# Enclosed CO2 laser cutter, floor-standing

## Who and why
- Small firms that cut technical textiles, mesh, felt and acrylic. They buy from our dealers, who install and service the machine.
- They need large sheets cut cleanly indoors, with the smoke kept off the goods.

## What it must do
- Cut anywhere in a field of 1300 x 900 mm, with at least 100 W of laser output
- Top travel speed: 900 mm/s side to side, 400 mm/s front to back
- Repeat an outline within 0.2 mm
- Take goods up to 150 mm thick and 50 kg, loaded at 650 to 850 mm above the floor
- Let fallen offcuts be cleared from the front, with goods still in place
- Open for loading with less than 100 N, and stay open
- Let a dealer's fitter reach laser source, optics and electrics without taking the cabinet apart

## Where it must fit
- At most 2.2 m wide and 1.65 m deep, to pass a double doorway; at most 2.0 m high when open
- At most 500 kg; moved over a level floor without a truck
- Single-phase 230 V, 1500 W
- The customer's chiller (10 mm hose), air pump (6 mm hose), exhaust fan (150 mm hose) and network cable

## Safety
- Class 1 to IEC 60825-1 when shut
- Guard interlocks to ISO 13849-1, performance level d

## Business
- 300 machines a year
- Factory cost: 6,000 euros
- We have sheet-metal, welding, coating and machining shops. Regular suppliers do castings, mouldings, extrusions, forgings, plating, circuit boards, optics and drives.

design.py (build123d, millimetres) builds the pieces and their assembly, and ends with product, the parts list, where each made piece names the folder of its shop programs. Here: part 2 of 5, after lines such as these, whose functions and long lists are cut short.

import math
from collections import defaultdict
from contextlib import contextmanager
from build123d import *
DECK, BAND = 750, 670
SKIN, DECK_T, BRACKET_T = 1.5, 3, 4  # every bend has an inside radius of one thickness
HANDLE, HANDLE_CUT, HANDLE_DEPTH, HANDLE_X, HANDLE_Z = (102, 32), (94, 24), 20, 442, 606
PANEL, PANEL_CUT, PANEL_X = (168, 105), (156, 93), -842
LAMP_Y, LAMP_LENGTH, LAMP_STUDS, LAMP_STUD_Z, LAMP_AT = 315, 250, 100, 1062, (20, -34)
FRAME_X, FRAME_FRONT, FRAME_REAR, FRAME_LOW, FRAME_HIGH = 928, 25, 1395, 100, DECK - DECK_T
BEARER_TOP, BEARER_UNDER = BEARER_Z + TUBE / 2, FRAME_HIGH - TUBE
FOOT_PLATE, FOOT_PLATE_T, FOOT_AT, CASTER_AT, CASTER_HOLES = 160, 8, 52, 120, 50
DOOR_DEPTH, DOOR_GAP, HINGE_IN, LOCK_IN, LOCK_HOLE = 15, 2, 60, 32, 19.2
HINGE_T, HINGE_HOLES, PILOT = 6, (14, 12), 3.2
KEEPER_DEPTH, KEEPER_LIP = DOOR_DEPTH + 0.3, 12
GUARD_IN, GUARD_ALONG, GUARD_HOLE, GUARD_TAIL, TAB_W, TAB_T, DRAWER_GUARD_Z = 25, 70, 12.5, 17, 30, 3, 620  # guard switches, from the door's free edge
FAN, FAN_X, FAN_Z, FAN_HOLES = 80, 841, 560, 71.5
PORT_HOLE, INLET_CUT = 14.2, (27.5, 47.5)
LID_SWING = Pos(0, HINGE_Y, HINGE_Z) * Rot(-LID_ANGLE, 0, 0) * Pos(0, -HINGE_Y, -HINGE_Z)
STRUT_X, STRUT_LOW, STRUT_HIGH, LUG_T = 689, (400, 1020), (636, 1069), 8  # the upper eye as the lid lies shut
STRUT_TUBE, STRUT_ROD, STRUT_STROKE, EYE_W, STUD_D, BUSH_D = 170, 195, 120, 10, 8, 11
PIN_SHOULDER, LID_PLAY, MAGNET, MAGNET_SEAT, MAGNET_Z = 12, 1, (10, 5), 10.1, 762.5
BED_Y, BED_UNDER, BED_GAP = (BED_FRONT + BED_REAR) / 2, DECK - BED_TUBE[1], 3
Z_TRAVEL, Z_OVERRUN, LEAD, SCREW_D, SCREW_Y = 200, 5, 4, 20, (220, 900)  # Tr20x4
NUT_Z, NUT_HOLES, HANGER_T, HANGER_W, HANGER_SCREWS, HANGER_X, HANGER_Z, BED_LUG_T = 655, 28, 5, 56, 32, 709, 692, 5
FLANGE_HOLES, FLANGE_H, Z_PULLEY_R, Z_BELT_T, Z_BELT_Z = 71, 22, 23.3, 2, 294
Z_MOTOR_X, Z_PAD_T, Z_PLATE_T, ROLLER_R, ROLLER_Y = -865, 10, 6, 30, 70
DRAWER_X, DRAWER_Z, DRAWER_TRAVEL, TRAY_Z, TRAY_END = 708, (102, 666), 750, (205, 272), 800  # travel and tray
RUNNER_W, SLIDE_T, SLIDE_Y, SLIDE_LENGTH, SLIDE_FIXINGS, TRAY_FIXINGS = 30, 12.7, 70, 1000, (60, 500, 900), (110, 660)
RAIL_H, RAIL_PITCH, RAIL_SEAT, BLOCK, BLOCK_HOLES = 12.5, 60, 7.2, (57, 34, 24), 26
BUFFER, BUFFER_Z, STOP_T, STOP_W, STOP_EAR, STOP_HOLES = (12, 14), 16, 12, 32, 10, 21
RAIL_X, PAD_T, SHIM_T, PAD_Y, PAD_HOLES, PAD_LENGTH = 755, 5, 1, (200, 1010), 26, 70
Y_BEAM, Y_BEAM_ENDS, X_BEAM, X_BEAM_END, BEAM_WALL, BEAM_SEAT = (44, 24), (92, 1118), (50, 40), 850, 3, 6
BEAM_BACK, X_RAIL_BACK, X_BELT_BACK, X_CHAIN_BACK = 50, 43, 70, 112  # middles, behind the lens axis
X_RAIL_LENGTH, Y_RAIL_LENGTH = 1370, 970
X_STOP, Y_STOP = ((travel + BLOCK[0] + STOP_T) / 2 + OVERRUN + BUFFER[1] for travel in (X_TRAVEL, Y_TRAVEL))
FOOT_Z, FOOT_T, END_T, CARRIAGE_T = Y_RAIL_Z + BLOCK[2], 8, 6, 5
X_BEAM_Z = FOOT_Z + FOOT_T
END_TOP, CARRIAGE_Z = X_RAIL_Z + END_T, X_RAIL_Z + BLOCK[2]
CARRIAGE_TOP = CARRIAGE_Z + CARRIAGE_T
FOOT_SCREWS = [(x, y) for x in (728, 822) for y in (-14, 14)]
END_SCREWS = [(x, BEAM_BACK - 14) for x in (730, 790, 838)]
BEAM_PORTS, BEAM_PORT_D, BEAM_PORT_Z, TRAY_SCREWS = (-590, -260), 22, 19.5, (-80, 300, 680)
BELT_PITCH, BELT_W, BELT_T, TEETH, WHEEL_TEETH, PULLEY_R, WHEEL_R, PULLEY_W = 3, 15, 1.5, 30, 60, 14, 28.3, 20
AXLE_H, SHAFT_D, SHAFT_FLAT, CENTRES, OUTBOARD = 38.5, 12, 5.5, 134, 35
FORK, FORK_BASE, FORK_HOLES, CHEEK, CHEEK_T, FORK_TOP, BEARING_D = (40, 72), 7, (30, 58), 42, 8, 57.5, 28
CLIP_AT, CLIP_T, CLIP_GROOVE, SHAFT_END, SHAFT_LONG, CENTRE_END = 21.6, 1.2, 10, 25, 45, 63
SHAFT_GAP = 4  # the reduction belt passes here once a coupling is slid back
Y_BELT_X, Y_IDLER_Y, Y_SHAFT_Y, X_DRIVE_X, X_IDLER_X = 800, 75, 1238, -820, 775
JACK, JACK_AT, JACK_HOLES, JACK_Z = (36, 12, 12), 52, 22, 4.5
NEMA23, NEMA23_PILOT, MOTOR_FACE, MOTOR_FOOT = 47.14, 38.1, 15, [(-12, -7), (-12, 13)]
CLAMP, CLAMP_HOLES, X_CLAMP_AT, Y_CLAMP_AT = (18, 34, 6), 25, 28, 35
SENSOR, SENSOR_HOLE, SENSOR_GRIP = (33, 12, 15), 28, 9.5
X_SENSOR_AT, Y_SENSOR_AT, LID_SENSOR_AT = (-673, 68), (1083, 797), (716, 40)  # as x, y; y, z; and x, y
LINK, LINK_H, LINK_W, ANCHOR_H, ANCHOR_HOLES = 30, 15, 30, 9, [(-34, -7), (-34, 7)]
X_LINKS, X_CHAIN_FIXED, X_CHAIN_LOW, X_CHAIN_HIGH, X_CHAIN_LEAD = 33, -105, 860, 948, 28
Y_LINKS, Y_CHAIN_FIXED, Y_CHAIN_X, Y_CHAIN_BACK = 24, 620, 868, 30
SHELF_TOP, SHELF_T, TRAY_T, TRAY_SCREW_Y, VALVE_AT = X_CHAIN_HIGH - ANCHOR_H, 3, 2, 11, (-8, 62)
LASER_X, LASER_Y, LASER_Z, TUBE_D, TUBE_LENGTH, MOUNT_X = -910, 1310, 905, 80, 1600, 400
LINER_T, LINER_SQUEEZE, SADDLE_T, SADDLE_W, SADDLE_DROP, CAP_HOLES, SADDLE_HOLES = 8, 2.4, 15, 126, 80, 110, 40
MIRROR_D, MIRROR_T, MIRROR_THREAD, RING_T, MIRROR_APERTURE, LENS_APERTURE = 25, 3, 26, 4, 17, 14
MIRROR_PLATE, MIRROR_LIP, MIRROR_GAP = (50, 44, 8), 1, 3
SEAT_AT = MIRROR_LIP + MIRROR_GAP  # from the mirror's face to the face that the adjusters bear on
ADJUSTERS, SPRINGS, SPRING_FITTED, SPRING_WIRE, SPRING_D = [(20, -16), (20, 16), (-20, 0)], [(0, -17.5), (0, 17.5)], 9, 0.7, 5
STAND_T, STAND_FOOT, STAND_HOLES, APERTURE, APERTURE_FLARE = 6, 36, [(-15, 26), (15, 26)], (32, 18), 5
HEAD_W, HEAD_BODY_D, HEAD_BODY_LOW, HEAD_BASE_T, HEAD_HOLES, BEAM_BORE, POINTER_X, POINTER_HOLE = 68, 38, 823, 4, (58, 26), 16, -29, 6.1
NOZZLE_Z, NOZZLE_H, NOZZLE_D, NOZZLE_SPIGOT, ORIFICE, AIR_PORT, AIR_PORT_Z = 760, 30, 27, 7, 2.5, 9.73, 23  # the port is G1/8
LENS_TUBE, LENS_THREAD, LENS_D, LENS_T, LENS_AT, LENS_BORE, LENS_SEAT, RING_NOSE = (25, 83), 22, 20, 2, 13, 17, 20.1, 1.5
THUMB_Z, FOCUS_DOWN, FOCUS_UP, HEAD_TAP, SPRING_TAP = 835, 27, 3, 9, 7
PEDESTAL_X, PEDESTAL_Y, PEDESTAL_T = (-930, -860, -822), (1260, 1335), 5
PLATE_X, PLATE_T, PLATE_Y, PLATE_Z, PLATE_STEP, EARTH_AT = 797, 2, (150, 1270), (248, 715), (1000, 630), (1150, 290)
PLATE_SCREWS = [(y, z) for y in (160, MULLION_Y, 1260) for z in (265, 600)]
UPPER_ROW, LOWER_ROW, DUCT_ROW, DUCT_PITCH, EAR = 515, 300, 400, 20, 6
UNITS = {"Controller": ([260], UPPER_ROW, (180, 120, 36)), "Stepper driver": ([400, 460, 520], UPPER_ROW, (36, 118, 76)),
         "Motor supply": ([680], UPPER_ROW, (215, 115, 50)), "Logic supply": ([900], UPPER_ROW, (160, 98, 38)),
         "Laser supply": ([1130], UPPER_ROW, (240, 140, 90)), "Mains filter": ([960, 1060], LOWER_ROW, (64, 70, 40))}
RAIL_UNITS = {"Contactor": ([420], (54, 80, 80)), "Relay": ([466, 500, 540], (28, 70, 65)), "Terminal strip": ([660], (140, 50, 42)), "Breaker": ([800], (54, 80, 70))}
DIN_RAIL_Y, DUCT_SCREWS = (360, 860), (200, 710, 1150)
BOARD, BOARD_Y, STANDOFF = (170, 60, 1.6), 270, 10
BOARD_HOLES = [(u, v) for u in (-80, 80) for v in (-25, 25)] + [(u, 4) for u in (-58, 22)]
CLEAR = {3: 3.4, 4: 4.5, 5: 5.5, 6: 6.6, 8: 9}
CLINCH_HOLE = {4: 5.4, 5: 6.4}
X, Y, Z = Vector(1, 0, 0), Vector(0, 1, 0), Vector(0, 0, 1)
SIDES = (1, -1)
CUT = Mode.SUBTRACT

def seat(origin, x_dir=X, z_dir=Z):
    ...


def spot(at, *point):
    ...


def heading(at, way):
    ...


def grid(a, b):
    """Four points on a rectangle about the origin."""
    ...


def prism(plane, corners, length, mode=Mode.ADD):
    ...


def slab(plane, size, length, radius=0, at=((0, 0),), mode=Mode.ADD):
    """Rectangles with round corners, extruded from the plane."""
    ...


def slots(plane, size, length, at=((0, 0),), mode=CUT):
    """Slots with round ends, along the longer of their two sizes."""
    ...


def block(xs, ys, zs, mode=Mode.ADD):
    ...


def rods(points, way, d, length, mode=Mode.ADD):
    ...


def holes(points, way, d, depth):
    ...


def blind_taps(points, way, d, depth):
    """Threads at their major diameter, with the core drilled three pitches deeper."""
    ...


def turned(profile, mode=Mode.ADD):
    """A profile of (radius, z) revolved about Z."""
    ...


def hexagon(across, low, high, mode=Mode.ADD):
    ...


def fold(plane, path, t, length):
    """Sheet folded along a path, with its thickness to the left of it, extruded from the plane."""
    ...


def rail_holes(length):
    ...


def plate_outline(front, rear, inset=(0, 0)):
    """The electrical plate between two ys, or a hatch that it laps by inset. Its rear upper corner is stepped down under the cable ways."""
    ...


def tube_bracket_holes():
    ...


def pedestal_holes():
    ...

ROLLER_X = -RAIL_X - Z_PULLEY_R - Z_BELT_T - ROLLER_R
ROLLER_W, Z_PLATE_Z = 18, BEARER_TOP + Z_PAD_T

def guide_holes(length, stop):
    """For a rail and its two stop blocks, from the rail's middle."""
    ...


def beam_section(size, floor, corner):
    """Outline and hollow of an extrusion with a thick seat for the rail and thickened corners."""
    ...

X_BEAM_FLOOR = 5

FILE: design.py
def make_x_beam():
    outside, hollow = beam_section(X_BEAM, X_BEAM_FLOOR, 2)
    start, top, back = Plane.YZ.offset(-X_BEAM_END), X_BEAM[1], X_BEAM[0] / 2
    with BuildPart() as part:
        prism(start, outside, 2 * X_BEAM_END)
        prism(start, hollow, 2 * X_BEAM_END, CUT)
        holes([(x, X_RAIL_BACK - BEAM_BACK + y, top) for x, y in guide_holes(X_RAIL_LENGTH, X_STOP)], -Z, 4, BEAM_SEAT)
        holes([(X_SENSOR_AT[0] - SENSOR_HOLE, X_SENSOR_AT[1] - BEAM_BACK, top)], -Z, 3, BEAM_SEAT)
        for s in SIDES:
            holes([(s * RAIL_X + u, v, top) for u, v in grid(BLOCK_HOLES, BLOCK_HOLES)], -Z, 8.5, top)  # for the blocks' screws
            holes([(s * x, y, 0) for x, y in FOOT_SCREWS], Z, 5, X_BEAM_FLOOR)
            holes([(s * x, y - BEAM_BACK, top) for x, y in END_SCREWS], -Z, 5, BEAM_SEAT)
        holes([(x, back, BEAM_PORT_Z) for x in BEAM_PORTS], -Y, BEAM_PORT_D, BEAM_WALL)  # cable ways
        holes([(x, TRAY_SCREW_Y, 0) for x in TRAY_SCREWS], Z, 4, X_BEAM_FLOOR)
    return part.part


def make_gantry_foot():
    """About the middle of its block."""
    with BuildPart() as part:
        slab(Plane.XY, (112, 2 * Y_CLAMP_AT + CLAMP[0] + 2), FOOT_T, 4, [(20, 0)])
        holes([(u, v, 0) for u, v in grid(BLOCK_HOLES, BLOCK_HOLES)], Z, CLEAR[4], FOOT_T)
        holes([(Y_BELT_X - RAIL_X + u, v, 0) for u, v in grid(CLAMP_HOLES, 2 * Y_CLAMP_AT)], Z, CLEAR[4], FOOT_T)
        holes([(x - RAIL_X, y, 0) for x, y in FOOT_SCREWS], Z, CLEAR[5], FOOT_T)
    return part.part


X_DRIVE_SEAT = seat((X_DRIVE_X, X_BELT_BACK, 0), Y)
X_IDLER_SEAT = seat((X_IDLER_X, X_BELT_BACK, 0), Y)
X_MOTOR_SEAT = X_DRIVE_SEAT * Pos(OUTBOARD, -CENTRES, 0)
MIRROR_2_SEAT = Pos(LASER_X, 0, 0) * Rot(0, 0, -45)
MIRROR_1_SEAT = Pos(LASER_X, LASER_Y, END_TOP) * Rot(0, 0, -135)
Y_ANCHOR_SEAT = seat((Y_CHAIN_X, Y_CHAIN_BACK, ANCHOR_H), -Y)
END_X = X_STOP + STOP_T / 2 + 2.5  # the end plates start beyond the stop blocks


def make_drive_plate():
    """On the beam's left end, from the lens axis: carries the X drive and mirror 2."""
    with BuildPart() as part:
        prism(Plane.XY, [(-935, -20, 4), (-865, -20, 4), (-850, 20, 6), (-END_X, 20, 3), (-END_X, 78, 3), (-652, 78, 3), (-652, 122, 4), (-730, 122, 4), (-757, 95, 6), (-880, 95, 6), (-935, 40, 6)], END_T)
        holes([(-x, y, 0) for x, y in END_SCREWS], Z, CLEAR[5], END_T)
        holes([spot(X_DRIVE_SEAT, *p) for p in grid(*FORK_HOLES)] + [spot(X_MOTOR_SEAT, *p) for p in MOTOR_FOOT] + [spot(MIRROR_2_SEAT, *p) for p in STAND_HOLES], Z, 5, END_T)
    return part.part


def make_idler_plate():
    """On the beam's right end: carries the X idler and the end of the Y chain."""
    with BuildPart() as part:
        prism(Plane.XY, [(END_X, 25, 3), (848, 25, 3), (848, 44, 3), (886, 44, 4), (886, 76, 4), (830, 76, 6), (812, 94, 6), (END_X, 94, 3)], END_T)
        holes([(x, y, 0) for x, y in END_SCREWS], Z, CLEAR[5], END_T)
        holes([spot(X_IDLER_SEAT, *p) for p in grid(*FORK_HOLES)], Z, 5, END_T)
        holes([spot(X_IDLER_SEAT, s * JACK_HOLES / 2, JACK_AT) for s in SIDES] + [spot(Y_ANCHOR_SEAT, u, v, -ANCHOR_H) for u, v in ANCHOR_HOLES], Z, 4, END_T)
    return part.part


FORK_SLOT, FORK_CORNER, BORE_LEAD, BEARING_SEAT = (9.5, CLEAR[5]), 10, 0.4, BEARING_D - 0.02
FORK_PROFILE = [(FORK[1] / 2, 0), (FORK[1] / 2, FORK_BASE), (CHEEK / 2, FORK_BASE), (CHEEK / 2, FORK_TOP, FORK_CORNER), (-CHEEK / 2, FORK_TOP, FORK_CORNER), (-CHEEK / 2, FORK_BASE), (-FORK[1] / 2, FORK_BASE), (-FORK[1] / 2, 0)]


def make_pulley_fork():
    """The axle lies along x; the slots let it slide to tension the belt."""
    w = FORK[0] / 2
    with BuildPart() as part:
        prism(Plane.YZ.offset(-w), FORK_PROFILE, FORK[0])
        block((CHEEK_T - w, w - CHEEK_T), (-CHEEK, CHEEK), (FORK_BASE, FORK_TOP), CUT)
        holes([(-w, 0, AXLE_H)], X, BEARING_SEAT, FORK[0])  # N7
        chamfer([e for e in part.edges().filter_by(GeomType.CIRCLE) if abs(e.radius - BEARING_SEAT / 2) < 0.01 and abs(e.arc_center.X) > w - 0.01], BORE_LEAD)
        slots(Plane.XY, FORK_SLOT[::-1], FORK_BASE, grid(*FORK_HOLES))
    return part.part


def make_jack_block():
    with BuildPart() as part:
        slab(Plane.XY, JACK[:2], JACK[2])
        holes([(s * JACK_HOLES / 2, 0, 0) for s in SIDES], Z, CLEAR[4], JACK[2])
        holes([(0, JACK[1] / 2, JACK_Z)], -Y, 4, JACK[1])
    return part.part


def shaft_profile(low, high):
    """Along z, with a groove for a DIN 6799 clip 10 outside each bearing."""
    r, g, a, b = SHAFT_D / 2, CLIP_GROOVE / 2, CLIP_AT, CLIP_AT + CLIP_T + 0.1
    return [(0, low), (r - 0.5, low), (r, low + 0.5), (r, -b), (g, -b), (g, -a), (r, -a), (r, a), (g, a), (g, b), (r, b), (r, high - 0.5), (r - 0.5, high), (0, high)]


def shaft_flats(high):
    return [(-7, 7)] * (high < CENTRE_END) + [(OUTBOARD - 7, OUTBOARD + 7)] * (high > OUTBOARD)


def shaft(low, high):
    with BuildPart() as part:
        turned(shaft_profile(low, high))
        for span in shaft_flats(high):  # for the pulleys' set screws
            block((SHAFT_FLAT, SHAFT_D), (-SHAFT_D, SHAFT_D), span, CUT)
    return part.part


def make_idler_shaft():
    return shaft(-SHAFT_END, SHAFT_END)


def make_drive_shaft():
    return shaft(-SHAFT_END, SHAFT_LONG)


def make_centre_shaft():
    return shaft(-CENTRE_END, CENTRE_END)


HALF_SHAFT = Y_BELT_X - SHAFT_LONG - CENTRE_END - 2 * SHAFT_GAP


def make_half_shaft():
    with BuildPart() as part:
        rods([(0, 0, 0)], Z, SHAFT_D, HALF_SHAFT)
        chamfer(part.edges().filter_by(GeomType.CIRCLE), 0.5)
    return part.part


def make_motor_bracket():
    """From the belt's plane, under the motor's axis; takes a NEMA 23 flange."""
    with BuildPart() as part:
        fold(Plane.XZ.offset(-30), [(-25, 0), (MOTOR_FACE, 0), (MOTOR_FACE, AXLE_H + 30)], BRACKET_T, 60)
        holes([(MOTOR_FACE, 0, AXLE_H)], -X, NEMA23_PILOT + 0.3, BRACKET_T)
        holes([(MOTOR_FACE, u, AXLE_H + v) for u, v in grid(NEMA23, NEMA23)], -X, 4, BRACKET_T)
        slots(Plane.XY, (CLEAR[5], 11.5), BRACKET_T, MOTOR_FOOT)
    return part.part


def clamp_section():
    """Teeth to suit the 3 mm belt, on z = 0."""
    a, teeth = CLAMP[0] / 2, []
    for k in range(round(CLAMP[0] / BELT_PITCH) - 1):
        u = BELT_PITCH * (k + 1) - a
        teeth += [(u - 1.1, 0), (u - 0.6, 1.1), (u + 0.6, 1.1), (u + 1.1, 0)]
    return [(-a, 0), *teeth, (a, 0), (a, CLAMP[2]), (-a, CLAMP[2])]


def belt_clamp(hole):
    with BuildPart() as part:
        prism(Plane.XZ.offset(-CLAMP[1] / 2), clamp_section(), CLAMP[1])
        holes([(0, s * CLAMP_HOLES / 2, 0) for s in SIDES], Z, hole, CLAMP[2])
    return part.part


def make_x_belt_clamp():
    return belt_clamp(CLEAR[4])


def make_y_belt_clamp():
    return belt_clamp(4)


TRAY_NUTS = [(X_CHAIN_FIXED + u, X_CHAIN_BACK - BEAM_BACK + v, X_CHAIN_LOW - ANCHOR_H) for u, v in ANCHOR_HOLES]


def make_chain_tray():
    """About the beam's middle; its foot is screwed under the beam."""
    top, web = X_CHAIN_LOW - ANCHOR_H, X_BEAM[0] / 2 + 1
    with BuildPart() as part:
        fold(Plane.YZ.offset(X_CHAIN_FIXED - 55), [(X_CHAIN_BACK - BEAM_BACK + LINK_W / 2 + 3, top), (web, top), (web, X_BEAM_Z), (0, X_BEAM_Z)], TRAY_T, 870)
        holes([(x, TRAY_SCREW_Y, X_BEAM_Z) for x in TRAY_SCREWS], -Z, CLEAR[4], TRAY_T)
        holes(TRAY_NUTS, -Z, CLINCH_HOLE[4], TRAY_T)
    return part.part


# Head, about the lens axis

X_ANCHOR_SEAT = Pos(X_CHAIN_LEAD, X_CHAIN_BACK, X_CHAIN_HIGH)
HEAD_MIRROR_SEAT = seat((0, 0, LASER_Z), (1, 0, -1), (1, 0, 1))


def make_carriage():
    a, b = HEAD_W / 2, X_CLAMP_AT + CLAMP[0] / 2
    with BuildPart() as part:
        prism(Plane.XY, [(-a, -22, 3), (a, -22, 3), (a, 44), (b, 50), (b, 90, 3), (-b, 90, 3), (-b, 50), (-a, 44)], CARRIAGE_T)
        holes([(0, 0, 0)], Z, BEAM_BORE + 2, CARRIAGE_T)
        holes([(u, v, 0) for u, v in grid(*HEAD_HOLES)] + [(u, X_RAIL_BACK + v, 0) for u, v in grid(BLOCK_HOLES, BLOCK_HOLES)], Z, CLEAR[4], CARRIAGE_T)
        holes([(POINTER_X, 0, 0)], Z, POINTER_HOLE, CARRIAGE_T)
        holes([(u, X_BELT_BACK + v, 0) for u, v in grid(2 * X_CLAMP_AT, CLAMP_HOLES)], Z, 4, CARRIAGE_T)
    return part.part


HEAD_BODY_HALF = [(17, HEAD_BODY_LOW, 2), (21, 839, 4.5), (HEAD_W / 2, 839, 1), (HEAD_W / 2, CARRIAGE_Z)]
HEAD_BODY_PROFILE = HEAD_BODY_HALF + [(-c[0], *c[1:]) for c in HEAD_BODY_HALF[::-1]]


def make_head_body():
    with BuildPart() as part:
        prism(Plane.XZ.offset(-HEAD_BODY_D / 2), HEAD_BODY_PROFILE, HEAD_BODY_D)
        holes([(0, 0, CARRIAGE_Z)], -Z, LENS_TUBE[0], CARRIAGE_Z - HEAD_BODY_LOW)  # H7
        holes([(POINTER_X, 0, CARRIAGE_Z)], -Z, POINTER_HOLE, CARRIAGE_Z - HEAD_BODY_LOW)
        blind_taps([(u, v, CARRIAGE_Z) for u, v in grid(*HEAD_HOLES)], -Z, 4, HEAD_TAP)
        holes([(0, -HEAD_BODY_D / 2, THUMB_Z)], Y, 4, HEAD_BODY_D / 2)
    return part.part


SLANT_Z = LASER_Z - SEAT_AT * math.sqrt(2)  # the slanted face crosses the lens axis here
BASE_TOP = CARRIAGE_TOP + HEAD_BASE_T
MIRROR_BLOCK_PROFILE = [(-HEAD_W / 2, CARRIAGE_TOP), (HEAD_W / 2, CARRIAGE_TOP), (HEAD_W / 2, BASE_TOP), (SLANT_Z - BASE_TOP, BASE_TOP, 2.6), (-20, SLANT_Z + 20), (-22.5, SLANT_Z + 20), (-22.5, BASE_TOP, 2.6), (-HEAD_W / 2, BASE_TOP)]


def make_mirror_block():
    w = MIRROR_PLATE[1]
    with BuildPart() as part:
        prism(Plane.XZ.offset(-w / 2), MIRROR_BLOCK_PROFILE, w)
        holes([(0, 0, CARRIAGE_TOP)], Z, BEAM_BORE, 40)
        holes([(-HEAD_W / 2, 0, LASER_Z)], X, BEAM_BORE, 40)
        holes([(u, v, CARRIAGE_TOP) for u, v in grid(*HEAD_HOLES)], Z, CLEAR[4], HEAD_BASE_T)
        holes([(POINTER_X, 0, CARRIAGE_TOP)], Z, POINTER_HOLE, HEAD_BASE_T)
        blind_taps([spot(HEAD_MIRROR_SEAT, u, v, -SEAT_AT) for u, v in SPRINGS], heading(HEAD_MIRROR_SEAT, -Z), 3, SPRING_TAP)
    return part.part


SHELF_NUTS = [*(spot(X_ANCHOR_SEAT, u, v, -ANCHOR_H) for u, v in ANCHOR_HOLES), (VALVE_AT[0], VALVE_AT[1] + 11, SHELF_TOP)]


def make_chain_bracket():
    riser = X_RAIL_BACK
    with BuildPart() as part:
        fold(Plane.YZ.offset(-20), [(23, CARRIAGE_TOP), (riser + SHELF_T, CARRIAGE_TOP), (riser + SHELF_T, SHELF_TOP - SHELF_T), (X_CHAIN_BACK + 16, SHELF_TOP - SHELF_T)], SHELF_T, 40)
        holes([(s * BLOCK_HOLES / 2, X_RAIL_BACK - BLOCK_HOLES / 2, CARRIAGE_TOP) for s in SIDES], Z, CLEAR[4], SHELF_T)
        holes(SHELF_NUTS, -Z, CLINCH_HOLE[4], SHELF_T)
    return part.part


LENS_TUBE_Z = NOZZLE_Z + NOZZLE_H
LENS_TUBE_R = LENS_TUBE[0] / 2 - 0.03
FOCUS_FLAT = (THUMB_Z - LENS_TUBE_Z - 2 - FOCUS_UP, THUMB_Z - LENS_TUBE_Z + 2 + FOCUS_DOWN)
FOCUS_FLAT_AT = LENS_TUBE[0] / 2 - 1.5
LENS_CORE_R, LENS_TAP = LENS_THREAD / 2 - 0.5, LENS_AT - RING_NOSE + 0.3
LENS_POCKET = [(LENS_CORE_R, LENS_AT + 0.4), (LENS_SEAT / 2, LENS_AT + 0.8), (LENS_SEAT / 2, LENS_AT + LENS_T)]  # a lead-in, then the seat that centres the lens
LENS_TUBE_PROFILE = [(LENS_THREAD / 2, 0), (LENS_TUBE_R, 0), (LENS_TUBE_R, LENS_TUBE[1] - 0.5), (LENS_TUBE_R - 0.5, LENS_TUBE[1]), (LENS_BORE / 2, LENS_TUBE[1]),
                     (LENS_BORE / 2, LENS_AT + LENS_T), *LENS_POCKET[::-1], (LENS_CORE_R, LENS_TAP), (LENS_THREAD / 2, LENS_TAP)]


def make_lens_tube():
    with BuildPart() as part:
        turned(LENS_TUBE_PROFILE)
        block((-12, 12), (-13, -FOCUS_FLAT_AT), FOCUS_FLAT, CUT)  # the thumb screw bears here, and its ends stop the tube
    return part.part


NOZZLE_STEPS, ORIFICE_LAND, DRILL_POINT = [(14, 16), (8, 7), (5, 1.75)], 1, 0.6  # drilled diameters and where they end: they follow the focused cone of a 14 mm beam
NOZZLE_INSIDE = [p for (d, z), (below, _) in zip(NOZZLE_STEPS, NOZZLE_STEPS[1:] + [(ORIFICE, ORIFICE_LAND)]) for p in ((d / 2, z), (below / 2, z - DRILL_POINT * (d - below) / 2))]
NOZZLE_PROFILE = [(ORIFICE / 2, 0), (3, 0), (NOZZLE_D / 2, 16), (NOZZLE_D / 2, NOZZLE_H), (10.2, NOZZLE_H), (10.2, NOZZLE_H + 2), (LENS_THREAD / 2, NOZZLE_H + 2), (LENS_THREAD / 2, NOZZLE_H + NOZZLE_SPIGOT - 0.7),
                  (LENS_THREAD / 2 - 0.7, NOZZLE_H + NOZZLE_SPIGOT), (NOZZLE_INSIDE[0][0], NOZZLE_H + NOZZLE_SPIGOT), *NOZZLE_INSIDE]


def make_nozzle():
    with BuildPart() as part:
        turned(NOZZLE_PROFILE)
        holes([(NOZZLE_D / 2, 0, AIR_PORT_Z)], -X, AIR_PORT, NOZZLE_D / 2)
    return part.part


def ring_profile(thread, bore, nose):
    r = thread / 2
    return [(bore / 2, 0), (r - 0.7, 0), (r, 0.7), (r, RING_T - 0.7), (r - 0.7, RING_T), *[(r - 0.7, RING_T + nose)] * bool(nose), (bore / 2, RING_T + nose)]


def ring(thread, bore, nose=0):
    """Fine thread of 1 mm pitch; two holes for a pin spanner; nose: how far it reaches past its thread."""
    with BuildPart() as part:
        turned(ring_profile(thread, bore, nose))
        holes([(s * (thread + bore - 1) / 4, 0, 0) for s in SIDES], Z, 1.5, RING_T + nose)
    return part.part


def make_lens_ring():
    return ring(LENS_THREAD, LENS_APERTURE, RING_NOSE)


def make_mirror_ring():
    return ring(MIRROR_THREAD, MIRROR_APERTURE)


# Mirror mounts and tube mounts

MIRROR_BACK = MIRROR_PLATE[2] - MIRROR_LIP


def make_mirror_plate():
    """The mirror's face lies on z = 0 and looks toward -z."""
    with BuildPart() as part:
        slab(Plane.XY.offset(-MIRROR_LIP), MIRROR_PLATE[:2], MIRROR_PLATE[2], 3)
        holes([(0, 0, -MIRROR_LIP)], Z, MIRROR_D - 2, MIRROR_LIP)
        holes([(0, 0, 0)], Z, MIRROR_D + 0.1, MIRROR_BACK)
        holes([(0, 0, MIRROR_T - 1)], Z, MIRROR_THREAD, MIRROR_BACK)
        holes([(*p, -MIRROR_LIP) for p in ADJUSTERS], Z, 4, MIRROR_PLATE[2])
        holes([(*p, -MIRROR_LIP) for p in SPRINGS], Z, CLEAR[3], MIRROR_PLATE[2])
    return part.part


def make_mirror_spring():
    with BuildPart() as part:
        rods([(0, 0, 0)], Z, SPRING_D, SPRING_FITTED)
        holes([(0, 0, 0)], Z, SPRING_D - 2 * SPRING_WIRE, SPRING_FITTED)
    return part.part


STAND_H = LASER_Z - END_TOP
STAND_PROFILE = [(SEAT_AT, 0), (STAND_FOOT, 0), (STAND_FOOT, STAND_T), (SEAT_AT + STAND_T, STAND_T, 1), (SEAT_AT + STAND_T, STAND_H + 23), (SEAT_AT, STAND_H + 23)]
STAND_SLOT = (CLEAR[5], 9.5)


def make_mirror_stand():
    """Under the corner of the beam's path; the mirror looks toward +y through the aperture, which is flared along the beam's way in and out."""
    w, face = MIRROR_PLATE[0], SEAT_AT + STAND_T
    with BuildPart() as part:
        prism(Plane.YZ.offset(-w / 2), STAND_PROFILE, w)
        slots(Plane.XZ.offset(-face), APERTURE, STAND_T, [(0, STAND_H)])
        chamfer(part.faces().filter_by(Axis.Y).filter_by_position(Axis.Y, face, face + 0.5)[0].inner_wires().edges(), APERTURE_FLARE)
        slots(Plane.XY, STAND_SLOT, STAND_T, STAND_HOLES)
        holes([(u, SEAT_AT, STAND_H + v) for u, v in SPRINGS], Y, 3, STAND_T)
    return part.part


def make_mirror_pedestal():
    (tip, web, toe), t = PEDESTAL_X, PEDESTAL_T
    with BuildPart() as part:
        fold(Plane.XZ.offset(-PEDESTAL_Y[1]), [(tip, END_TOP - t), (web, END_TOP - t), (web, DECK), (toe, DECK)], t, PEDESTAL_Y[1] - PEDESTAL_Y[0])
        holes([(*p, DECK) for p in pedestal_holes()], Z, CLEAR[5], t)
        holes([spot(MIRROR_1_SEAT, *p) for p in STAND_HOLES], -Z, 5, t)
    return part.part


SADDLE_R, SADDLE_SCREW_Z, CAP_EAR = TUBE_D / 2 + LINER_T - LINER_SQUEEZE, 12 - SADDLE_DROP, 25


def make_tube_bracket():
    """Under the tube's axis; the saddle slides up and down its slots."""
    face, high = SADDLE_T / 2, LASER_Z - DECK + SADDLE_SCREW_Z
    with BuildPart() as part:
        fold(Plane.XZ.offset(-35), [(face, high + 20), (face, 0), (face + 36, 0)], BRACKET_T, 70)
        slots(Plane.YZ.offset(face), (CLEAR[5], 21.5), BRACKET_T, [(s * SADDLE_HOLES / 2, high) for s in SIDES])
        slots(Plane.XY, (CLEAR[5], 13.5), BRACKET_T, tube_bracket_holes())
    return part.part


def make_tube_saddle():
    a = SADDLE_W / 2
    with BuildPart() as part:
        prism(Plane.YZ.offset(-SADDLE_T / 2), [(a, 0), (-a, 0), (-a, -30, 8), (-32, -SADDLE_DROP, 8), (32, -SADDLE_DROP, 8), (a, -30, 8)], SADDLE_T)
        holes([(-SADDLE_T / 2, 0, 0)], X, 2 * SADDLE_R, SADDLE_T)
        holes([(-SADDLE_T / 2, s * SADDLE_HOLES / 2, SADDLE_SCREW_Z) for s in SIDES], X, 5, SADDLE_T)
        blind_taps([(0, s * CAP_HOLES / 2, 0) for s in SIDES], -Z, 5, 14)
    return part.part


def make_tube_cap():
    """It shuts on the saddle, so that no screw can load the glass beyond the foam liner's squeeze; the foam takes up a tube of 78 to 82."""
    a = SADDLE_W / 2
    half = [(a, 0), (a, CAP_EAR, 2), (49, CAP_EAR, 1), (26, 57, 20)]
    with BuildPart() as part:
        prism(Plane.YZ.offset(-SADDLE_T / 2), half + [(-c[0], *c[1:]) for c in half[::-1]], SADDLE_T)
        holes([(-SADDLE_T / 2, 0, 0)], X, 2 * SADDLE_R, SADDLE_T)
        holes([(0, s * CAP_HOLES / 2, 0) for s in SIDES], Z, CLEAR[5], CAP_EAR)
    return part.part


# Electrical plate

def unit_fixings(name):
    ys, z, size = UNITS[name]
    return [(y, z + s * (size[1] / 2 + EAR)) for y in ys for s in SIDES]


RAIL_FIXINGS = [(y, LOWER_ROW) for y in (DIN_RAIL_Y[0] + 15, DIN_RAIL_Y[1] - 15)]


def make_electrical_plate():
    fixings = [p for name in UNITS for p in unit_fixings(name)] + RAIL_FIXINGS + [(y, DUCT_ROW) for y in DUCT_SCREWS]
    with BuildPart() as part:
        prism(Plane.XY.offset(-PLATE_T), plate_outline(*PLATE_Y), PLATE_T)
        holes([(*p, 0) for p in fixings], -Z, PILOT, PLATE_T)
        holes([(*p, 0) for p in PLATE_SCREWS], -Z, CLEAR[5], PLATE_T)
        holes([(BOARD_Y + u, LOWER_ROW + v, 0) for u, v in BOARD_HOLES], -Z, 4.2, PLATE_T)
        holes([(*EARTH_AT, 0)], -Z, 5, PLATE_T)
    return part.part


def make_interlock_board():
    with BuildPart() as part:
        slab(Plane.XY, BOARD[:2], BOARD[2])
        holes([(*p, 0) for p in BOARD_HOLES], Z, 3.2, BOARD[2])
    return part.part


# Standard parts

def cap_screw(d, length):
    head, key = {3: (5.5, 2.5), 4: (7, 3), 5: (8.5, 4), 6: (10, 5), 8: (13, 6)}[d]
    with BuildPart() as part:
        turned([(0, -length), (d / 2 - 0.4, -length), (d / 2, 0.4 - length), (d / 2, 0), (head / 2, 0), (head / 2, 0.9 * d), (0.45 * head, d), (0, d)])
        hexagon(key, 0.45 * d, d, CUT)
    return part.part


def button_screw(d, length):
    head, high, key = {4: (7.6, 2.2, 2.5), 5: (9.5, 2.75, 3)}[d]
    with BuildPart() as part:
        turned([(0, -length), (d / 2 - 0.4, -length), (d / 2, 0.4 - length), (d / 2, 0), (head / 2, 0), (head / 2, 0.15 * high), (0.45 * head, 0.4 * high), (0.22 * head, high), (0, high)])
        hexagon(key, 0.4 * high, high, CUT)
    return part.part


def hex_bolt(d, length, across, high):
    with BuildPart() as part:
        turned([(0, -length), (d / 2 - 0.4, -length), (d / 2, 0.4 - length), (d / 2, 0), (0, 0)])
        hexagon(across, 0, high)
    return part.part


def set_screw(d, length):
    with BuildPart() as part:
        turned([(0, -length), (d / 2 - 0.45, -length), (d / 2, 0.45 - length), (d / 2, 0), (0, 0)])
        hexagon(d / 2, -2, 0, CUT)
    return part.part


def tapping_screw():
    with BuildPart() as part:
        turned([(0, -9.5), (0.4, -9.5), (2.1, -6.1), (2.1, 0), (4, 0), (4, 2), (2.6, 3.5), (0, 3.5)])
        for size in ((4.4, 1), (1, 4.4)):
            slab(Plane.XY.offset(1.6), size, 2, mode=CUT)
    return part.part


def nut(d, across, high):
    with BuildPart() as part:
        hexagon(across, 0, high)
        holes([(0, 0, 0)], Z, d, high)
    return part.part


def insert_nut():
    """ISO 10511 M4."""
    with BuildPart() as part:
        add(nut(4, 7, 3.2))
        turned([(2, 3.2), (3.3, 3.2), (2.8, 5), (2, 5)])
    return part.part


def sleeve(outside, bore, high):
    with BuildPart() as part:
        rods([(0, 0, 0)], Z, outside, high)
        if bore:
            holes([(0, 0, 0)], Z, bore, high)
    return part.part


def revolved(profile):
    with BuildPart() as part:
        turned(profile)
    return part.part

def clip(groove, outside, t):
    with BuildPart() as part:
        rods([(0, 0, 0)], Z, outside, t)
        holes([(0, 0, 0)], Z, groove, t)
        block((0, outside), (-0.42 * groove, 0.42 * groove), (0, t), CUT)
    return part.part


def shoulder_screw():
    """ISO 7379, from its shoulder's end."""
    under, top = PIN_SHOULDER + 0.25, PIN_SHOULDER + 5.75
    with BuildPart() as part:
        turned([(0, -11), (3, -11), (3, 0), (3.99, 0), (3.99, under), (6.5, under), (6.5, top), (0, top)])
        hexagon(4, top - 3.3, top, CUT)
    return part.part


def thumb_screw(length, knob, high):
    with BuildPart() as part:
        turned([(0, -length), (2, -length), (2, 0), (knob / 2, 0), (knob / 2, high - 0.5), (knob / 2 - 0.5, high), (0, high)])
    return part.part


def grommet(hole, wall):
    r = hole / 2
    return revolved([(r - 2, 1.5), (r + 2, 1.5), (r + 2, 0), (r, 0), (r, -wall), (r + 0.6, -wall), (r - 0.3, -wall - 2), (r - 2, -wall - 2)])


def lead_bush():
    r = POINTER_HOLE / 2 + 0.15
    return revolved([(2.1, 1.5), (3.8, 1.5), (3.8, 0), (r, 0), (r, -HEAD_BASE_T - CARRIAGE_T), (2.1, -HEAD_BASE_T - CARRIAGE_T)])


def clinch_nut(d, outside):
    shank = CLINCH_HOLE[d] / 2
    return revolved([(d / 2, -0.9), (shank, -0.9), (shank, 0), (outside / 2, 0), (outside / 2, 2), (d / 2, 2)])


WELD_FLANGE = 1


def weld_stud():
    """ISO 13918 PT M5 x 12."""
    return revolved([(0, 0), (3.25, 0), (3.25, WELD_FLANGE), (2.5, WELD_FLANGE), (2.5, 12), (0, 12)])


LUG_SHEET, LOCK_WASHER_T, WASHER_T, LUG_BARREL, LUG_REACH = 0.8, 0.6, 1, 4.6, 16


def ring_lug():
    """Its barrel points toward -y."""
    with BuildPart() as part:
        rods([(0, 0, 0)], Z, 10, LUG_SHEET)
        block((-2, 2), (-9, 0), (0, LUG_SHEET))
        rods([(0, -8, LUG_BARREL / 2 - 0.1)], -Y, LUG_BARREL, LUG_REACH - 8)
        holes([(0, -9, LUG_BARREL / 2 - 0.1)], -Y, 3, LUG_REACH)
        holes([(0, 0, 0)], Z, 5.3, LUG_SHEET)
    return part.part


# Bought units

def levelling_foot():
    with BuildPart() as part:
        turned([(0, 0), (35, 0), (35, 6), (14, 18), (8, 18), (8, 125), (0, 125)])
        hexagon(22, 18, 28)
    return part.part


CASTER_H = FRAME_LOW - FOOT_PLATE_T


def kingpin(play=0):
    return [(0, -3), (10 + play, -3), (10 + play, play - 10), (16 + play, play - 10), (16 + play, -13 - play), (0, -13 - play)]


def caster_plate():
    with BuildPart() as part:
        slab(Plane.XY.offset(-3), (70, 70), 3, 6)
        holes([(u, v, -3) for u, v in grid(CASTER_HOLES, CASTER_HOLES)], Z, CLEAR[8], 3)
        turned(kingpin())
    return part.part


def caster():
    """Fork and wheel, which swivel about z."""
    axle = 33.5 - CASTER_H
    with BuildPart() as part:
        rods([(0, 0, -3.05)], -Z, 48, 14)
        turned(kingpin(0.05), CUT)
        for s in SIDES:
            prism(Plane.XZ.offset(s * 15.5 - 1.5), [(-16, -15), (16, -15), (30, axle - 9, 6), (10, axle - 9, 6)], 3)
        rods([(20, -13, axle)], Y, 63, 26)
        rods([(20, -18, axle)], Y, 10, 36)
    return part.part


def hinge_leaf(leaf):
    """The pin lies along y, one leaf's thickness above the door; leaf 1 is on the door."""
    t, half, knuckle = HINGE_T, 20, 9
    with BuildPart() as part:
        block((leaf * DOOR_GAP / 2, leaf * 22), (-half, half), (0, t))
        holes([(0, -half, t)], Y, 2 * t + 0.4, 2 * half)
        for low, high in ([(0.2 - knuckle, knuckle - 0.2)] if leaf > 0 else [(-half, -knuckle), (knuckle, half)]):
            rods([(0, low, t)], Y, 2 * t, high - low)
            block((leaf * DOOR_GAP / 2, leaf * 10), (low, high), (0, t))
        rods([(0, -half, t)], Y, 5.1 if leaf > 0 else 5, 2 * half, CUT if leaf > 0 else Mode.ADD)
        fixings = [(leaf * HINGE_HOLES[0], s * HINGE_HOLES[1], t) for s in SIDES]
        holes(fixings, -Z, CLEAR[4], t)
        holes(fixings, -Z, 8.6, t - 2.4)
    return part.part


TONGUE_Z = -KEEPER_DEPTH - SKIN


def lock_body():
    return revolved([(7.05, 3), (11, 3), (12, 0), (9.5, 0), (9.5, TONGUE_Z + 0.2), (6.05, TONGUE_Z + 0.2), (6.05, -1.1), (7.05, -1.1)])


def lock_plug():
    with BuildPart() as part:
        turned([(0, 3), (7, 3), (7, -1), (6, -1), (6, TONGUE_Z), (0, TONGUE_Z)])
        slab(Plane.XY.offset(TONGUE_Z - 2.5), (7, 7), 2.5)
        holes([(0, 0, TONGUE_Z - 2.5)], Z, 4, 9)
        slab(Plane.XY.offset(-3), (2, 8), 6, mode=CUT)
    return part.part


def lock_tongue():
    with BuildPart() as part:
        prism(Plane.XY.offset(TONGUE_Z - 3), [(-9, -9, 6), (LOCK_IN, -7, 5), (LOCK_IN, 7, 5), (-9, 9, 6)], 3)
        slab(Plane.XY.offset(TONGUE_Z - 2.6), (7.1, 7.1), 2.6, mode=CUT)
        holes([(0, 0, TONGUE_Z)], -Z, CLEAR[4], 3)
    return part.part


def guard_switch():
    """From the underside of its head; it faces the door's magnet across 3 mm."""
    with BuildPart() as part:
        turned([(0, -GUARD_TAIL), (5.5, -GUARD_TAIL), (6, 0.5 - GUARD_TAIL), (6, KEEPER_DEPTH - SKIN - MAGNET[1] - 3), (0, KEEPER_DEPTH - SKIN - MAGNET[1] - 3)])
        hexagon(17, 0, 4)
    return part.part


def barbs(width, height, length):
    """Two snap barbs that catch behind the cabinet's sheet."""
    for s in SIDES:
        prism(Plane.YZ.offset(-length / 2), [(s * (height / 2 - 0.5), -SKIN), (s * (height / 2 + 0.5), -SKIN), (s * (height / 2 - 0.5), -SKIN - 5)], length)


def handle():
    w, h = HANDLE_CUT[0] - 0.3, HANDLE_CUT[1] - 0.3
    with BuildPart() as part:
        slots(Plane.XY, HANDLE, 2, mode=Mode.ADD)
        slots(Plane.XY.offset(-HANDLE_DEPTH - 1.5), (w, h), HANDLE_DEPTH + 1.5, mode=Mode.ADD)
        barbs(w, HANDLE_CUT[1], 30)
        slots(Plane.XY.offset(-HANDLE_DEPTH), (w - 3, h - 3), HANDLE_DEPTH + 2)
    return part.part


def control_panel():
    w, h = PANEL_CUT[0] - 0.4, PANEL_CUT[1] - 0.4
    with BuildPart() as part:
        slab(Plane.XY, PANEL, 4, 5)
        slab(Plane.XY.offset(-24), (w, h), 24, 2)
        barbs(w, PANEL_CUT[1], 40)
        slab(Plane.XY.offset(3), (72, 54), 1, 2, [(-38, 16)], CUT)  # display
        slab(Plane.XY.offset(4), (20, 11), 0.8, 2, [(-65 + 26 * k, -38) for k in range(6)] + [(-65 + 26 * k, -22) for k in range(3)] + [(18 + 24 * k, 40) for k in range(3)])
        rods([(42 + u, 4 + v, 4) for u, v in ((0, 0), (19, 0), (-19, 0), (0, 19), (0, -19))], Z, 14, 0.8)
    return part.part


def panel_switch(head):
    """For a 22 mm hole; head: its profile above the panel."""
    return revolved([(0, -42), (9, -42), (9, -16), (11, -16), (11, 0), *head])


def push_button():
    return panel_switch([(14.5, 0), (14.5, 8), (12, 9), (11.5, 13, 2), (0, 14)])


def stop_button():
    return panel_switch([(14.5, 0), (14.5, 12), (10, 12), (10, 18), (20, 19), (20, 28, 4), (0, 31)])


def data_socket():
    with BuildPart() as part:
        add(panel_switch([(14, 0), (14, 5), (0, 5)]))
        slab(Plane.XY.offset(-9), (12, 14), 14, mode=CUT)
    return part.part


def key_switch():
    with BuildPart() as part:
        add(panel_switch([(15, 0), (15, 9), (9, 14), (0, 14)]))
        prism(Plane.XZ.offset(-2), [(-5, 14), (5, 14), (9, 24), (6, 36, 3), (-6, 36, 3), (-9, 24)], 4)
    return part.part


def mains_inlet():
    w, h = INLET_CUT[0] - 0.3, INLET_CUT[1] - 0.3
    with BuildPart() as part:
        slab(Plane.XY, (32, 52), 3, 2)
        slab(Plane.XY.offset(-24), (w, h), 24, 1)
        barbs(w, INLET_CUT[1], 12)
        slab(Plane.XY.offset(-15), (24, 16), 18, 3, [(0, -10)], CUT)
        slab(Plane.XY.offset(-15), (2, 4), 14, at=[(-7, -12), (7, -12), (0, -8)])
        slab(Plane.XY.offset(3), (20, 13), 3, 1, [(0, 13)])
    return part.part


def bulkhead():
    with BuildPart() as part:
        turned([(3.5, -30), (5, -30), (5, -12), (7, -12), (7, 0), (7, 5), (5, 5), (5, 16), (5.6, 16), (4.6, 24), (3.5, 24)])
        hexagon(19, 0, 5)
        holes([(0, 0, 0)], Z, 7, 5)
    return part.part


def air_bulkhead():
    """A push-in collet for 6 mm hose at each end."""
    with BuildPart() as part:
        turned([(2, -5), (3.1, -5), (3.1, -20), (5.5, -20), (5.5, -17), (7, -17), (7, 0), (7, 5), (5.5, 5), (5.5, 15), (3.1, 15), (3.1, 0), (2, 0)])
        hexagon(17, 0, 5)
        holes([(0, 0, 0)], Z, 6.2, 5)
    return part.part


def flow_switch():
    """Its collet pushes onto the inner end of the outlet's bulkhead."""
    with BuildPart() as part:
        slab(Plane.XY.offset(-70), (26, 26), 52, 4)
        rods([(0, 0, -70)], -Z, 10, 16)
        holes([(0, 0, -18)], -Z, 10, 13)
        holes([(0, 0, -18)], -Z, 7, 68)
    return part.part


def fan():
    with BuildPart() as part:
        slab(Plane.XY, (FAN, FAN), 25, 5)
        holes([(0, 0, 0)], Z, FAN - 4, 25)
        rods([(0, 0, 2)], Z, 32, 23)
        for size in ((FAN - 2, 4), (4, FAN - 2)):
            slab(Plane.XY.offset(22), size, 3)
        with PolarLocations(0, 7):
            with Locations(Location((24, 0, 11), (35, 0, 0))):
                Box(23, 17, 1.2)
        holes([(u, v, 0) for u, v in grid(FAN_HOLES, FAN_HOLES)], Z, PILOT, 25)
    return part.part


def work_light():
    """Its back plate lies on x = 0, about its middle and the height of its studs."""
    (out, drop), half = LAMP_AT, LAMP_STUDS / 2 + 12
    with BuildPart() as part:
        block((0, 2), (-half, half), (-14, 10))
        block((0, out + 5), (-half, half), (-14, -12))
        block((out - 5, out + 5), (-half, half), (drop, -12))
        rods([(out, -LAMP_LENGTH / 2, drop)], Y, 22, LAMP_LENGTH)
        holes([(0, s * LAMP_STUDS / 2, 0) for s in SIDES], X, CLEAR[4], 2)
    return part.part


def slide_outer():
    """Along y from its front end, with its back on x = 0 and its open side toward +x."""
    with BuildPart() as part:
        block((0, 10), (0, SLIDE_LENGTH), (-22.5, 22.5))
        block((1.5, 8), (0, SLIDE_LENGTH - 2), (-21, 21), CUT)
        block((8, 10), (0, SLIDE_LENGTH - 2), (-14, 14), CUT)
        for s in SIDES:  # the inner member's lugs meet these
            block((1.5, 8), (SLIDE_LENGTH - 22 - DRAWER_TRAVEL - 10, SLIDE_LENGTH - 22 - DRAWER_TRAVEL), (s * 18, s * 21))
            block((1.5, 8), (0, 30), (s * 18, s * 21))
        holes([(0, y, 0) for y in SLIDE_FIXINGS], X, CLEAR[4], 1.5)
    return part.part


def slide_inner():
    with BuildPart() as part:
        block((1.6, 7.9), (0, SLIDE_LENGTH - 2), (-17.9, 17.9))
        block((1.6, 7.9), (SLIDE_LENGTH - 22, SLIDE_LENGTH - 2), (-20.9, 20.9))
        block((7.9, SLIDE_T), (0, SLIDE_LENGTH - 2), (-13.5, 13.5))
        block((1.6, 6), (0, SLIDE_LENGTH), (-11, 11), CUT)
        holes([(0, y, 0) for y in SLIDE_FIXINGS], X, 12, SLIDE_T)
        holes([(0, y, 0) for y in TRAY_FIXINGS], X, 4, SLIDE_T)
    return part.part


STRUT_WAY = Vector(0, *STRUT_LOW) - spot(LID_SWING, 0, *STRUT_HIGH)  # shutting the lid uses 103 of the stroke


def strut_eye():
    rods([(-EYE_W / 2, 0, 0)], X, 16, EYE_W)
    block((-EYE_W / 2, EYE_W / 2), (-5, 5), (0, 20))
    holes([(-EYE_W / 2, 0, 0)], X, STUD_D + 0.1, EYE_W)


def strut_cylinder():
    piston = STRUT_WAY.length - STRUT_ROD
    with BuildPart() as part:
        strut_eye()
        turned([(0, 18), (6, 18), (9, 22), (9, STRUT_TUBE), (4.05, STRUT_TUBE), (4.05, piston + 8), (7.55, piston + 8), (7.55, piston - STRUT_STROKE), (0, piston - STRUT_STROKE)])
    return part.part


def strut_rod():
    with BuildPart() as part:
        strut_eye()
        turned([(0, 18), (4, 18), (4, STRUT_ROD - 8), (7.5, STRUT_ROD - 8), (7.5, STRUT_ROD), (0, STRUT_ROD)])
    return part.part


def rail_section(play=0):
    half = [(7.5 + play, 0), (7.5 + play, 4.6), (6 + play, 6.1 - play), (6 + play, 7.6 - play), (7.5 + play, 9.1 - play), (7.5 + play, RAIL_H + play)]
    return half + [(-u, v) for u, v in half[::-1]]


def guide_rail(length):
    with BuildPart() as part:
        prism(Plane.YZ.offset(-length / 2), rail_section(), length)
        tops = [(x, 0, RAIL_H) for x in rail_holes(length)]
        holes(tops, -Z, CLEAR[4], RAIL_H)
        holes(tops, -Z, 7.5, RAIL_H - RAIL_SEAT)
    return part.part


def guide_block():
    a, b = BLOCK[0] / 2, BLOCK[1] / 2
    with BuildPart() as part:
        block((-20, 20), (-b, b), (4.5, BLOCK[2]))
        block((1 - a, a - 1), (0.5 - b, b - 0.5), (4.5, BLOCK[2] - 0.8))  # end caps and seals
        block((-a, a), (1 - b, b - 1), (5, BLOCK[2] - 1.3))  # steel scrapers, which the home sensors see
        prism(Plane.YZ.offset(-a), rail_section(0.03), BLOCK[0], CUT)
        holes([(u, v, BLOCK[2]) for u, v in grid(BLOCK_HOLES, BLOCK_HOLES)], -Z, 4, 6.5)
    return part.part


def buffer():
    return revolved([(0, -8), (2, -8), (2, 0), (BUFFER[0] / 2, 0), (BUFFER[0] / 2, BUFFER[1], 1), (0, BUFFER[1])])


def bearing_outer():
    """F6001, from the underside of its flange."""
    r = BEARING_D / 2
    return revolved([(11.5, -6.5), (r - 0.3, -6.5), (r, -6.2), (r, 0), (r + 1.3, 0), (r + 1.3, 1.5), (11.5, 1.5), (11.5, 1), (8.6, 1), (8.6, -1.4), (9.6, -1.4), (9.6, -3.6), (8.6, -3.6), (8.6, -6), (11.5, -6)])


def bearing_inner():
    return revolved([(6, -6.5), (8.55, -6.5), (8.55, -3.55), (9.55, -3.55), (9.55, -1.45), (8.55, -1.45), (8.55, 1.5), (6, 1.5)])


def pulley(teeth, r, bore, groove=1.9):
    """About z, with a tapped hole toward +x for the set screw."""
    w = PULLEY_W / 2
    with BuildPart() as part:
        rods([(0, 0, 1.5 - w)], Z, 2 * r, PULLEY_W - 3)
        turns = [2 * math.pi * (k + 0.5) / teeth for k in range(teeth)]
        holes([((r - groove / 8) * math.cos(a), (r - groove / 8) * math.sin(a), -w) for a in turns], Z, groove, PULLEY_W)
        rods([(0, 0, -w), (0, 0, w - 1.5)], Z, 2 * r + 4.4, 1.5)
        holes([(0, 0, -w)], Z, bore + 0.02, PULLEY_W)
        holes([(0, 0, 0)], X, 4, r)
    return part.part


def belt(wheels, t):
    """Round wheels (x, y, radius), anticlockwise; a negative radius runs on the belt's back."""
    def loop(grow):
        circles = [(Vector(x, y), r + grow if r > 0 else r - t + grow) for x, y, r in wheels]
        spans = []
        for (a, ra), (b, rb) in zip(circles, circles[1:] + circles[:1]):
            way, lean = (b - a).normalized(), (ra - rb) / (b - a).length
            out = way * lean + way.cross(Z) * math.sqrt(1 - lean ** 2)
            spans.append((a + out * ra, b + out * rb))
        arcs = [Edge.make_tangent_arc(b, b - a, c) for (a, b), (c, _) in zip(spans, spans[1:] + spans[:1])]
        return Face(Wire([Edge.make_line(a, b) for a, b in spans] + arcs))
    with BuildPart() as part:
        extrude(loop(t), amount=BELT_W / 2, both=True)
        extrude(loop(0), amount=BELT_W, both=True, mode=CUT)
    return part.part


def long_belt(centres):
    return belt([(0, 0, PULLEY_R), (centres, 0, PULLEY_R)], BELT_T)


def lift_belt():
    r, (front, rear) = Z_PULLEY_R, SCREW_Y
    return belt([(-RAIL_X, front, r), (RAIL_X, front, r), (RAIL_X, rear, r), (-RAIL_X, rear, r),
                 (ROLLER_X, BED_Y + ROLLER_Y, -ROLLER_R), (Z_MOTOR_X, BED_Y, r), (ROLLER_X, BED_Y - ROLLER_Y, -ROLLER_R)], Z_BELT_T)


def stator(frame, length, pattern, pilot, shaft_d, hole, flange_t=5):
    """The flange's face lies on z = 0, the body below it."""
    with BuildPart() as part:
        slab(Plane.XY.offset(-length), (frame, frame), length, 4)
        slab(Plane.XY.offset(-length), (20, 20), length - flange_t, 4, grid(pattern + 10, pattern + 10), CUT)
        rods([(0, 0, 0)], Z, pilot, 1.6)
        holes([(u, v, 0) for u, v in grid(pattern, pattern)], -Z, hole, flange_t)
        holes([(0, 0, 2)], -Z, shaft_d + 0.06, length - 1)
        holes([(0, 0, -9.95)], -Z, frame / 2 + 0.5, length - 19.9)
    return part.part


def rotor(frame, length, shaft_d, reach):
    with BuildPart() as part:
        rods([(0, 0, 4 - length)], Z, shaft_d, length - 4 + reach)
        rods([(0, 0, -10)], -Z, frame / 2, length - 20)
        block((shaft_d / 2 - 0.5, shaft_d), (-shaft_d, shaft_d), (4, reach), CUT)
    return part.part


def coupling():
    with BuildPart() as part:
        turned([(6, -17), (15, -17), (15, -4), (13, -4), (13, -2), (15, -2), (15, 2), (13, 2), (13, 4), (15, 4), (15, 17), (6, 17)])
        holes([(10.5, 15, s * 10.5) for s in SIDES], -Y, 6, 9)  # its clamp screws lie in these
    return part.part


def flange_housing():
    with BuildPart() as part:
        prism(Plane.XY, [(0, 54, 9), (-31.8, 0, 27.5), (0, -54, 9), (31.8, 0, 27.5)], 8)
        rods([(0, 0, 0)], Z, 50, 16)
        holes([(0, 0, 0)], Z, 29.1, 16)
        holes([(0, 0, 4.95)], Z, 34.1, 8.1)
        holes([(0, s * FLANGE_HOLES / 2, 0) for s in SIDES], Z, 10, 8)
    return part.part


GRUB_Z = FLANGE_H - 3


def flange_insert():
    r = SCREW_D / 2
    with BuildPart() as part:
        turned([(r, 2), (14.5, 2), (14.5, 5), (17, 5), (17, 13), (14.5, 13), (14.5, FLANGE_H), (r, FLANGE_H)])
        holes([(0, 0, GRUB_Z)], X, 4, 15)
    return part.part


def lead_screw():
    with BuildPart() as part:
        rods([(0, 0, BEARER_TOP + 2)], Z, SCREW_D, BEARER_UNDER - BEARER_TOP - 4)
        for z, half in ((Z_BELT_Z, 8), (BEARER_TOP + GRUB_Z, 2.5), (BEARER_UNDER - GRUB_Z, 2.5)):  # flats for the set screws
            block((SCREW_D / 2 - 0.5, SCREW_D), (-8, 8), (z - half, z + half), CUT)
    return part.part


def lead_nut():
    top, r = BEARER_UNDER - FLANGE_H - Z_OVERRUN, SCREW_D / 2 + 0.05
    with BuildPart() as part:
        turned([(r, NUT_Z - 8), (25, NUT_Z - 8), (25, NUT_Z), (15, NUT_Z), (15, top), (r, top)])
        holes([(u, v, NUT_Z) for u, v in grid(NUT_HOLES, NUT_HOLES)], -Z, CLEAR[5], 8)
    return part.part


def roller_core():
    return revolved([(4, 0), (6.2, 0), (6.2, 4), (7.5, 4), (7.5, ROLLER_W - 4), (6.2, ROLLER_W - 4), (6.2, ROLLER_W), (4, ROLLER_W)])


def roller_shell():
    return revolved([(6.8, 0.5), (ROLLER_R, 0.5), (ROLLER_R, ROLLER_W - 0.5), (6.8, ROLLER_W - 0.5), (6.8, ROLLER_W - 3.95), (7.55, ROLLER_W - 3.95), (7.55, 3.95), (6.8, 3.95)])


def sensor():
    """Its head lies at x = 0, and senses ahead and to the sides."""
    with BuildPart() as part:
        slab(Plane.XY, SENSOR[:2], SENSOR[2], 1, [(SENSOR[0] / 2, 0)])
        holes([(SENSOR_HOLE, 0, 0)], Z, CLEAR[3], SENSOR[2])
        holes([(SENSOR_HOLE, 0, SENSOR_GRIP)], Z, 6.2, SENSOR[2])
    return part.part


def chain_cheeks(x, way, inner):
    """Side plates round the pivot at x, reaching toward way; the inner ones carry the pins."""
    a, b = (LINK_W / 2 - 4, LINK_W / 2 - 2.1) if inner else (LINK_W / 2 - 1.9, LINK_W / 2)
    for s in SIDES:
        rods([(x, s * a, 0)], s * Y, LINK_H, b - a)
        block((x, x + way * 9), (s * a, s * b), (-LINK_H / 2, LINK_H / 2))
        rods([(x, s * a, 0)], s * Y, 5 if inner else 5.2, LINK_W / 2 - a, Mode.ADD if inner else CUT)


def chain_link():
    with BuildPart() as part:
        block((8, LINK - 8), (-LINK_W / 2, LINK_W / 2), (-LINK_H / 2, LINK_H / 2))
        block((0, LINK), (4 - LINK_W / 2, LINK_W / 2 - 4), (1.5 - LINK_H / 2, LINK_H / 2 - 1.5), CUT)
        chain_cheeks(0, 1, True)
        chain_cheeks(LINK, -1, False)
    return part.part


def chain_anchor(inner):
    with BuildPart() as part:
        block((-42, -10), (-LINK_W / 2, LINK_W / 2), (-ANCHOR_H, 2 - ANCHOR_H))
        for s in SIDES:
            block((-24, -8), (s * (LINK_W / 2 - 4), s * LINK_W / 2), (-LINK_H / 2, LINK_H / 2))
        chain_cheeks(0, -1, inner)
        holes([(u, v, -ANCHOR_H) for u, v in ANCHOR_HOLES], Z, CLEAR[4], 2)
    return part.part


NIPPLE_Z = TUBE_LENGTH / 2 - 130


def laser_tube():
    """Along z, firing toward -z: gas reservoir, water jacket, mirror heads, and a water nipple near each end."""
    a, r = TUBE_LENGTH / 2, TUBE_D / 2
    half = [(0, a), (14, a), (14, a - 35), (17, a - 35), (17, a - 150), (r, a - 200, 30)]
    with BuildPart() as part:
        turned(half + [(c[0], -c[1], *c[2:]) for c in half[::-1]])
        turned([(13, a - 205), (r - 2.5, a - 205), (r - 2.5, 205 - a), (13, 205 - a)], CUT)
        holes([(0, 0, 40 - a)], Z, 10, TUBE_LENGTH - 80)
        for s in SIDES:
            rods([(0, 0, s * NIPPLE_Z)], -s * X, 9, 40)
    return part.part


def lens():
    r, bevel = LENS_D / 2, 0.2
    return revolved([(0, 0), (r - bevel, 0), (r, bevel), (r, LENS_T - bevel), (r - bevel, LENS_T), (0, LENS_T)])


def anode_cap():
    return revolved([(0, 8), (20, 8, 3), (20, -34), (13.6, -34), (13.6, 0), (0, 0)])


def air_fitting():
    with BuildPart() as part:
        turned([(2, -6), (AIR_PORT / 2, -6), (AIR_PORT / 2, 0), (6, 0), (6, 14), (5, 14), (5, 16), (6, 16), (6, 17.5), (3.1, 17.5), (3.1, 4), (2, 4)])
        hexagon(12, 0, 6)
        holes([(0, 0, 0)], Z, 4, 6)
    return part.part


def air_valve():
    with BuildPart() as part:
        slab(Plane.XY, (18, 14), 16, 2)
        block((-5, 5), (0, 16), (0, 4))
        rods([(-18, 0, ANCHOR_H)], X, 12, 36)
        rods([(0, 0, 16)], Z, 10, 9)
        holes([(-18, 0, ANCHOR_H)], X, 6.1, 36)
        holes([(0, 11, 0)], Z, CLEAR[4], 4)
    return part.part


def panel_unit(name):
    """A boxed unit with a fixing ear above and below, a terminal row along its lower edge, and ribs."""
    w, h, deep = UNITS[name][2]
    with BuildPart() as part:
        slab(Plane.XY, (w, h), deep, 2)
        slab(Plane.XY, (min(w - 6, 40), h + 4 * EAR), 2, 3)
        holes([(0, s * (h / 2 + EAR), 0) for s in SIDES], Z, CLEAR[4], 2)
        slab(Plane.XY.offset(deep - 10), (6, 12), 10, at=[(9 * k, 6 - h / 2) for k in range(-int(w / 24), int(w / 24) + 1)], mode=CUT)
        slab(Plane.XY.offset(deep - 2), (3, h / 2), 2, at=[(8 * k, h / 8) for k in range(-int(w / 24), int(w / 24) + 1)], mode=CUT)
    return part.part


def din_rail():
    """EN 60715, 35 x 7.5."""
    length = DIN_RAIL_Y[1] - DIN_RAIL_Y[0]
    half = [(13.5, 0), (13.5, 6.5), (17.5, 6.5), (17.5, 7.5), (12.5, 7.5), (12.5, 1)]
    with BuildPart() as part:
        prism(Plane.YZ.offset(DIN_RAIL_Y[0]), half + [(-u, v) for u, v in half[::-1]], length)
        holes([(y, 0, 0) for y, _ in RAIL_FIXINGS], Z, CLEAR[4], 1)
    return part.part


def rail_unit(name):
    w, h, deep = RAIL_UNITS[name][1]
    with BuildPart() as part:
        block((-w / 2, w / 2), (-h / 2, h / 2), (4, 0.65 * deep))
        block((1 - w / 2, w / 2 - 1), (-h / 4, h / 4), (0.65 * deep, deep))
        block((-w, w), (-17.5, 17.5), (6.5, 7.5), CUT)
        block((-w, w), (-17, 17), (4, 6.5), CUT)
        holes([(10 * k, s * 0.38 * h, 0.65 * deep) for k in range(-int(w / 22), int(w / 22) + 1) for s in SIDES], -Z, 5, 5)
    return part.part
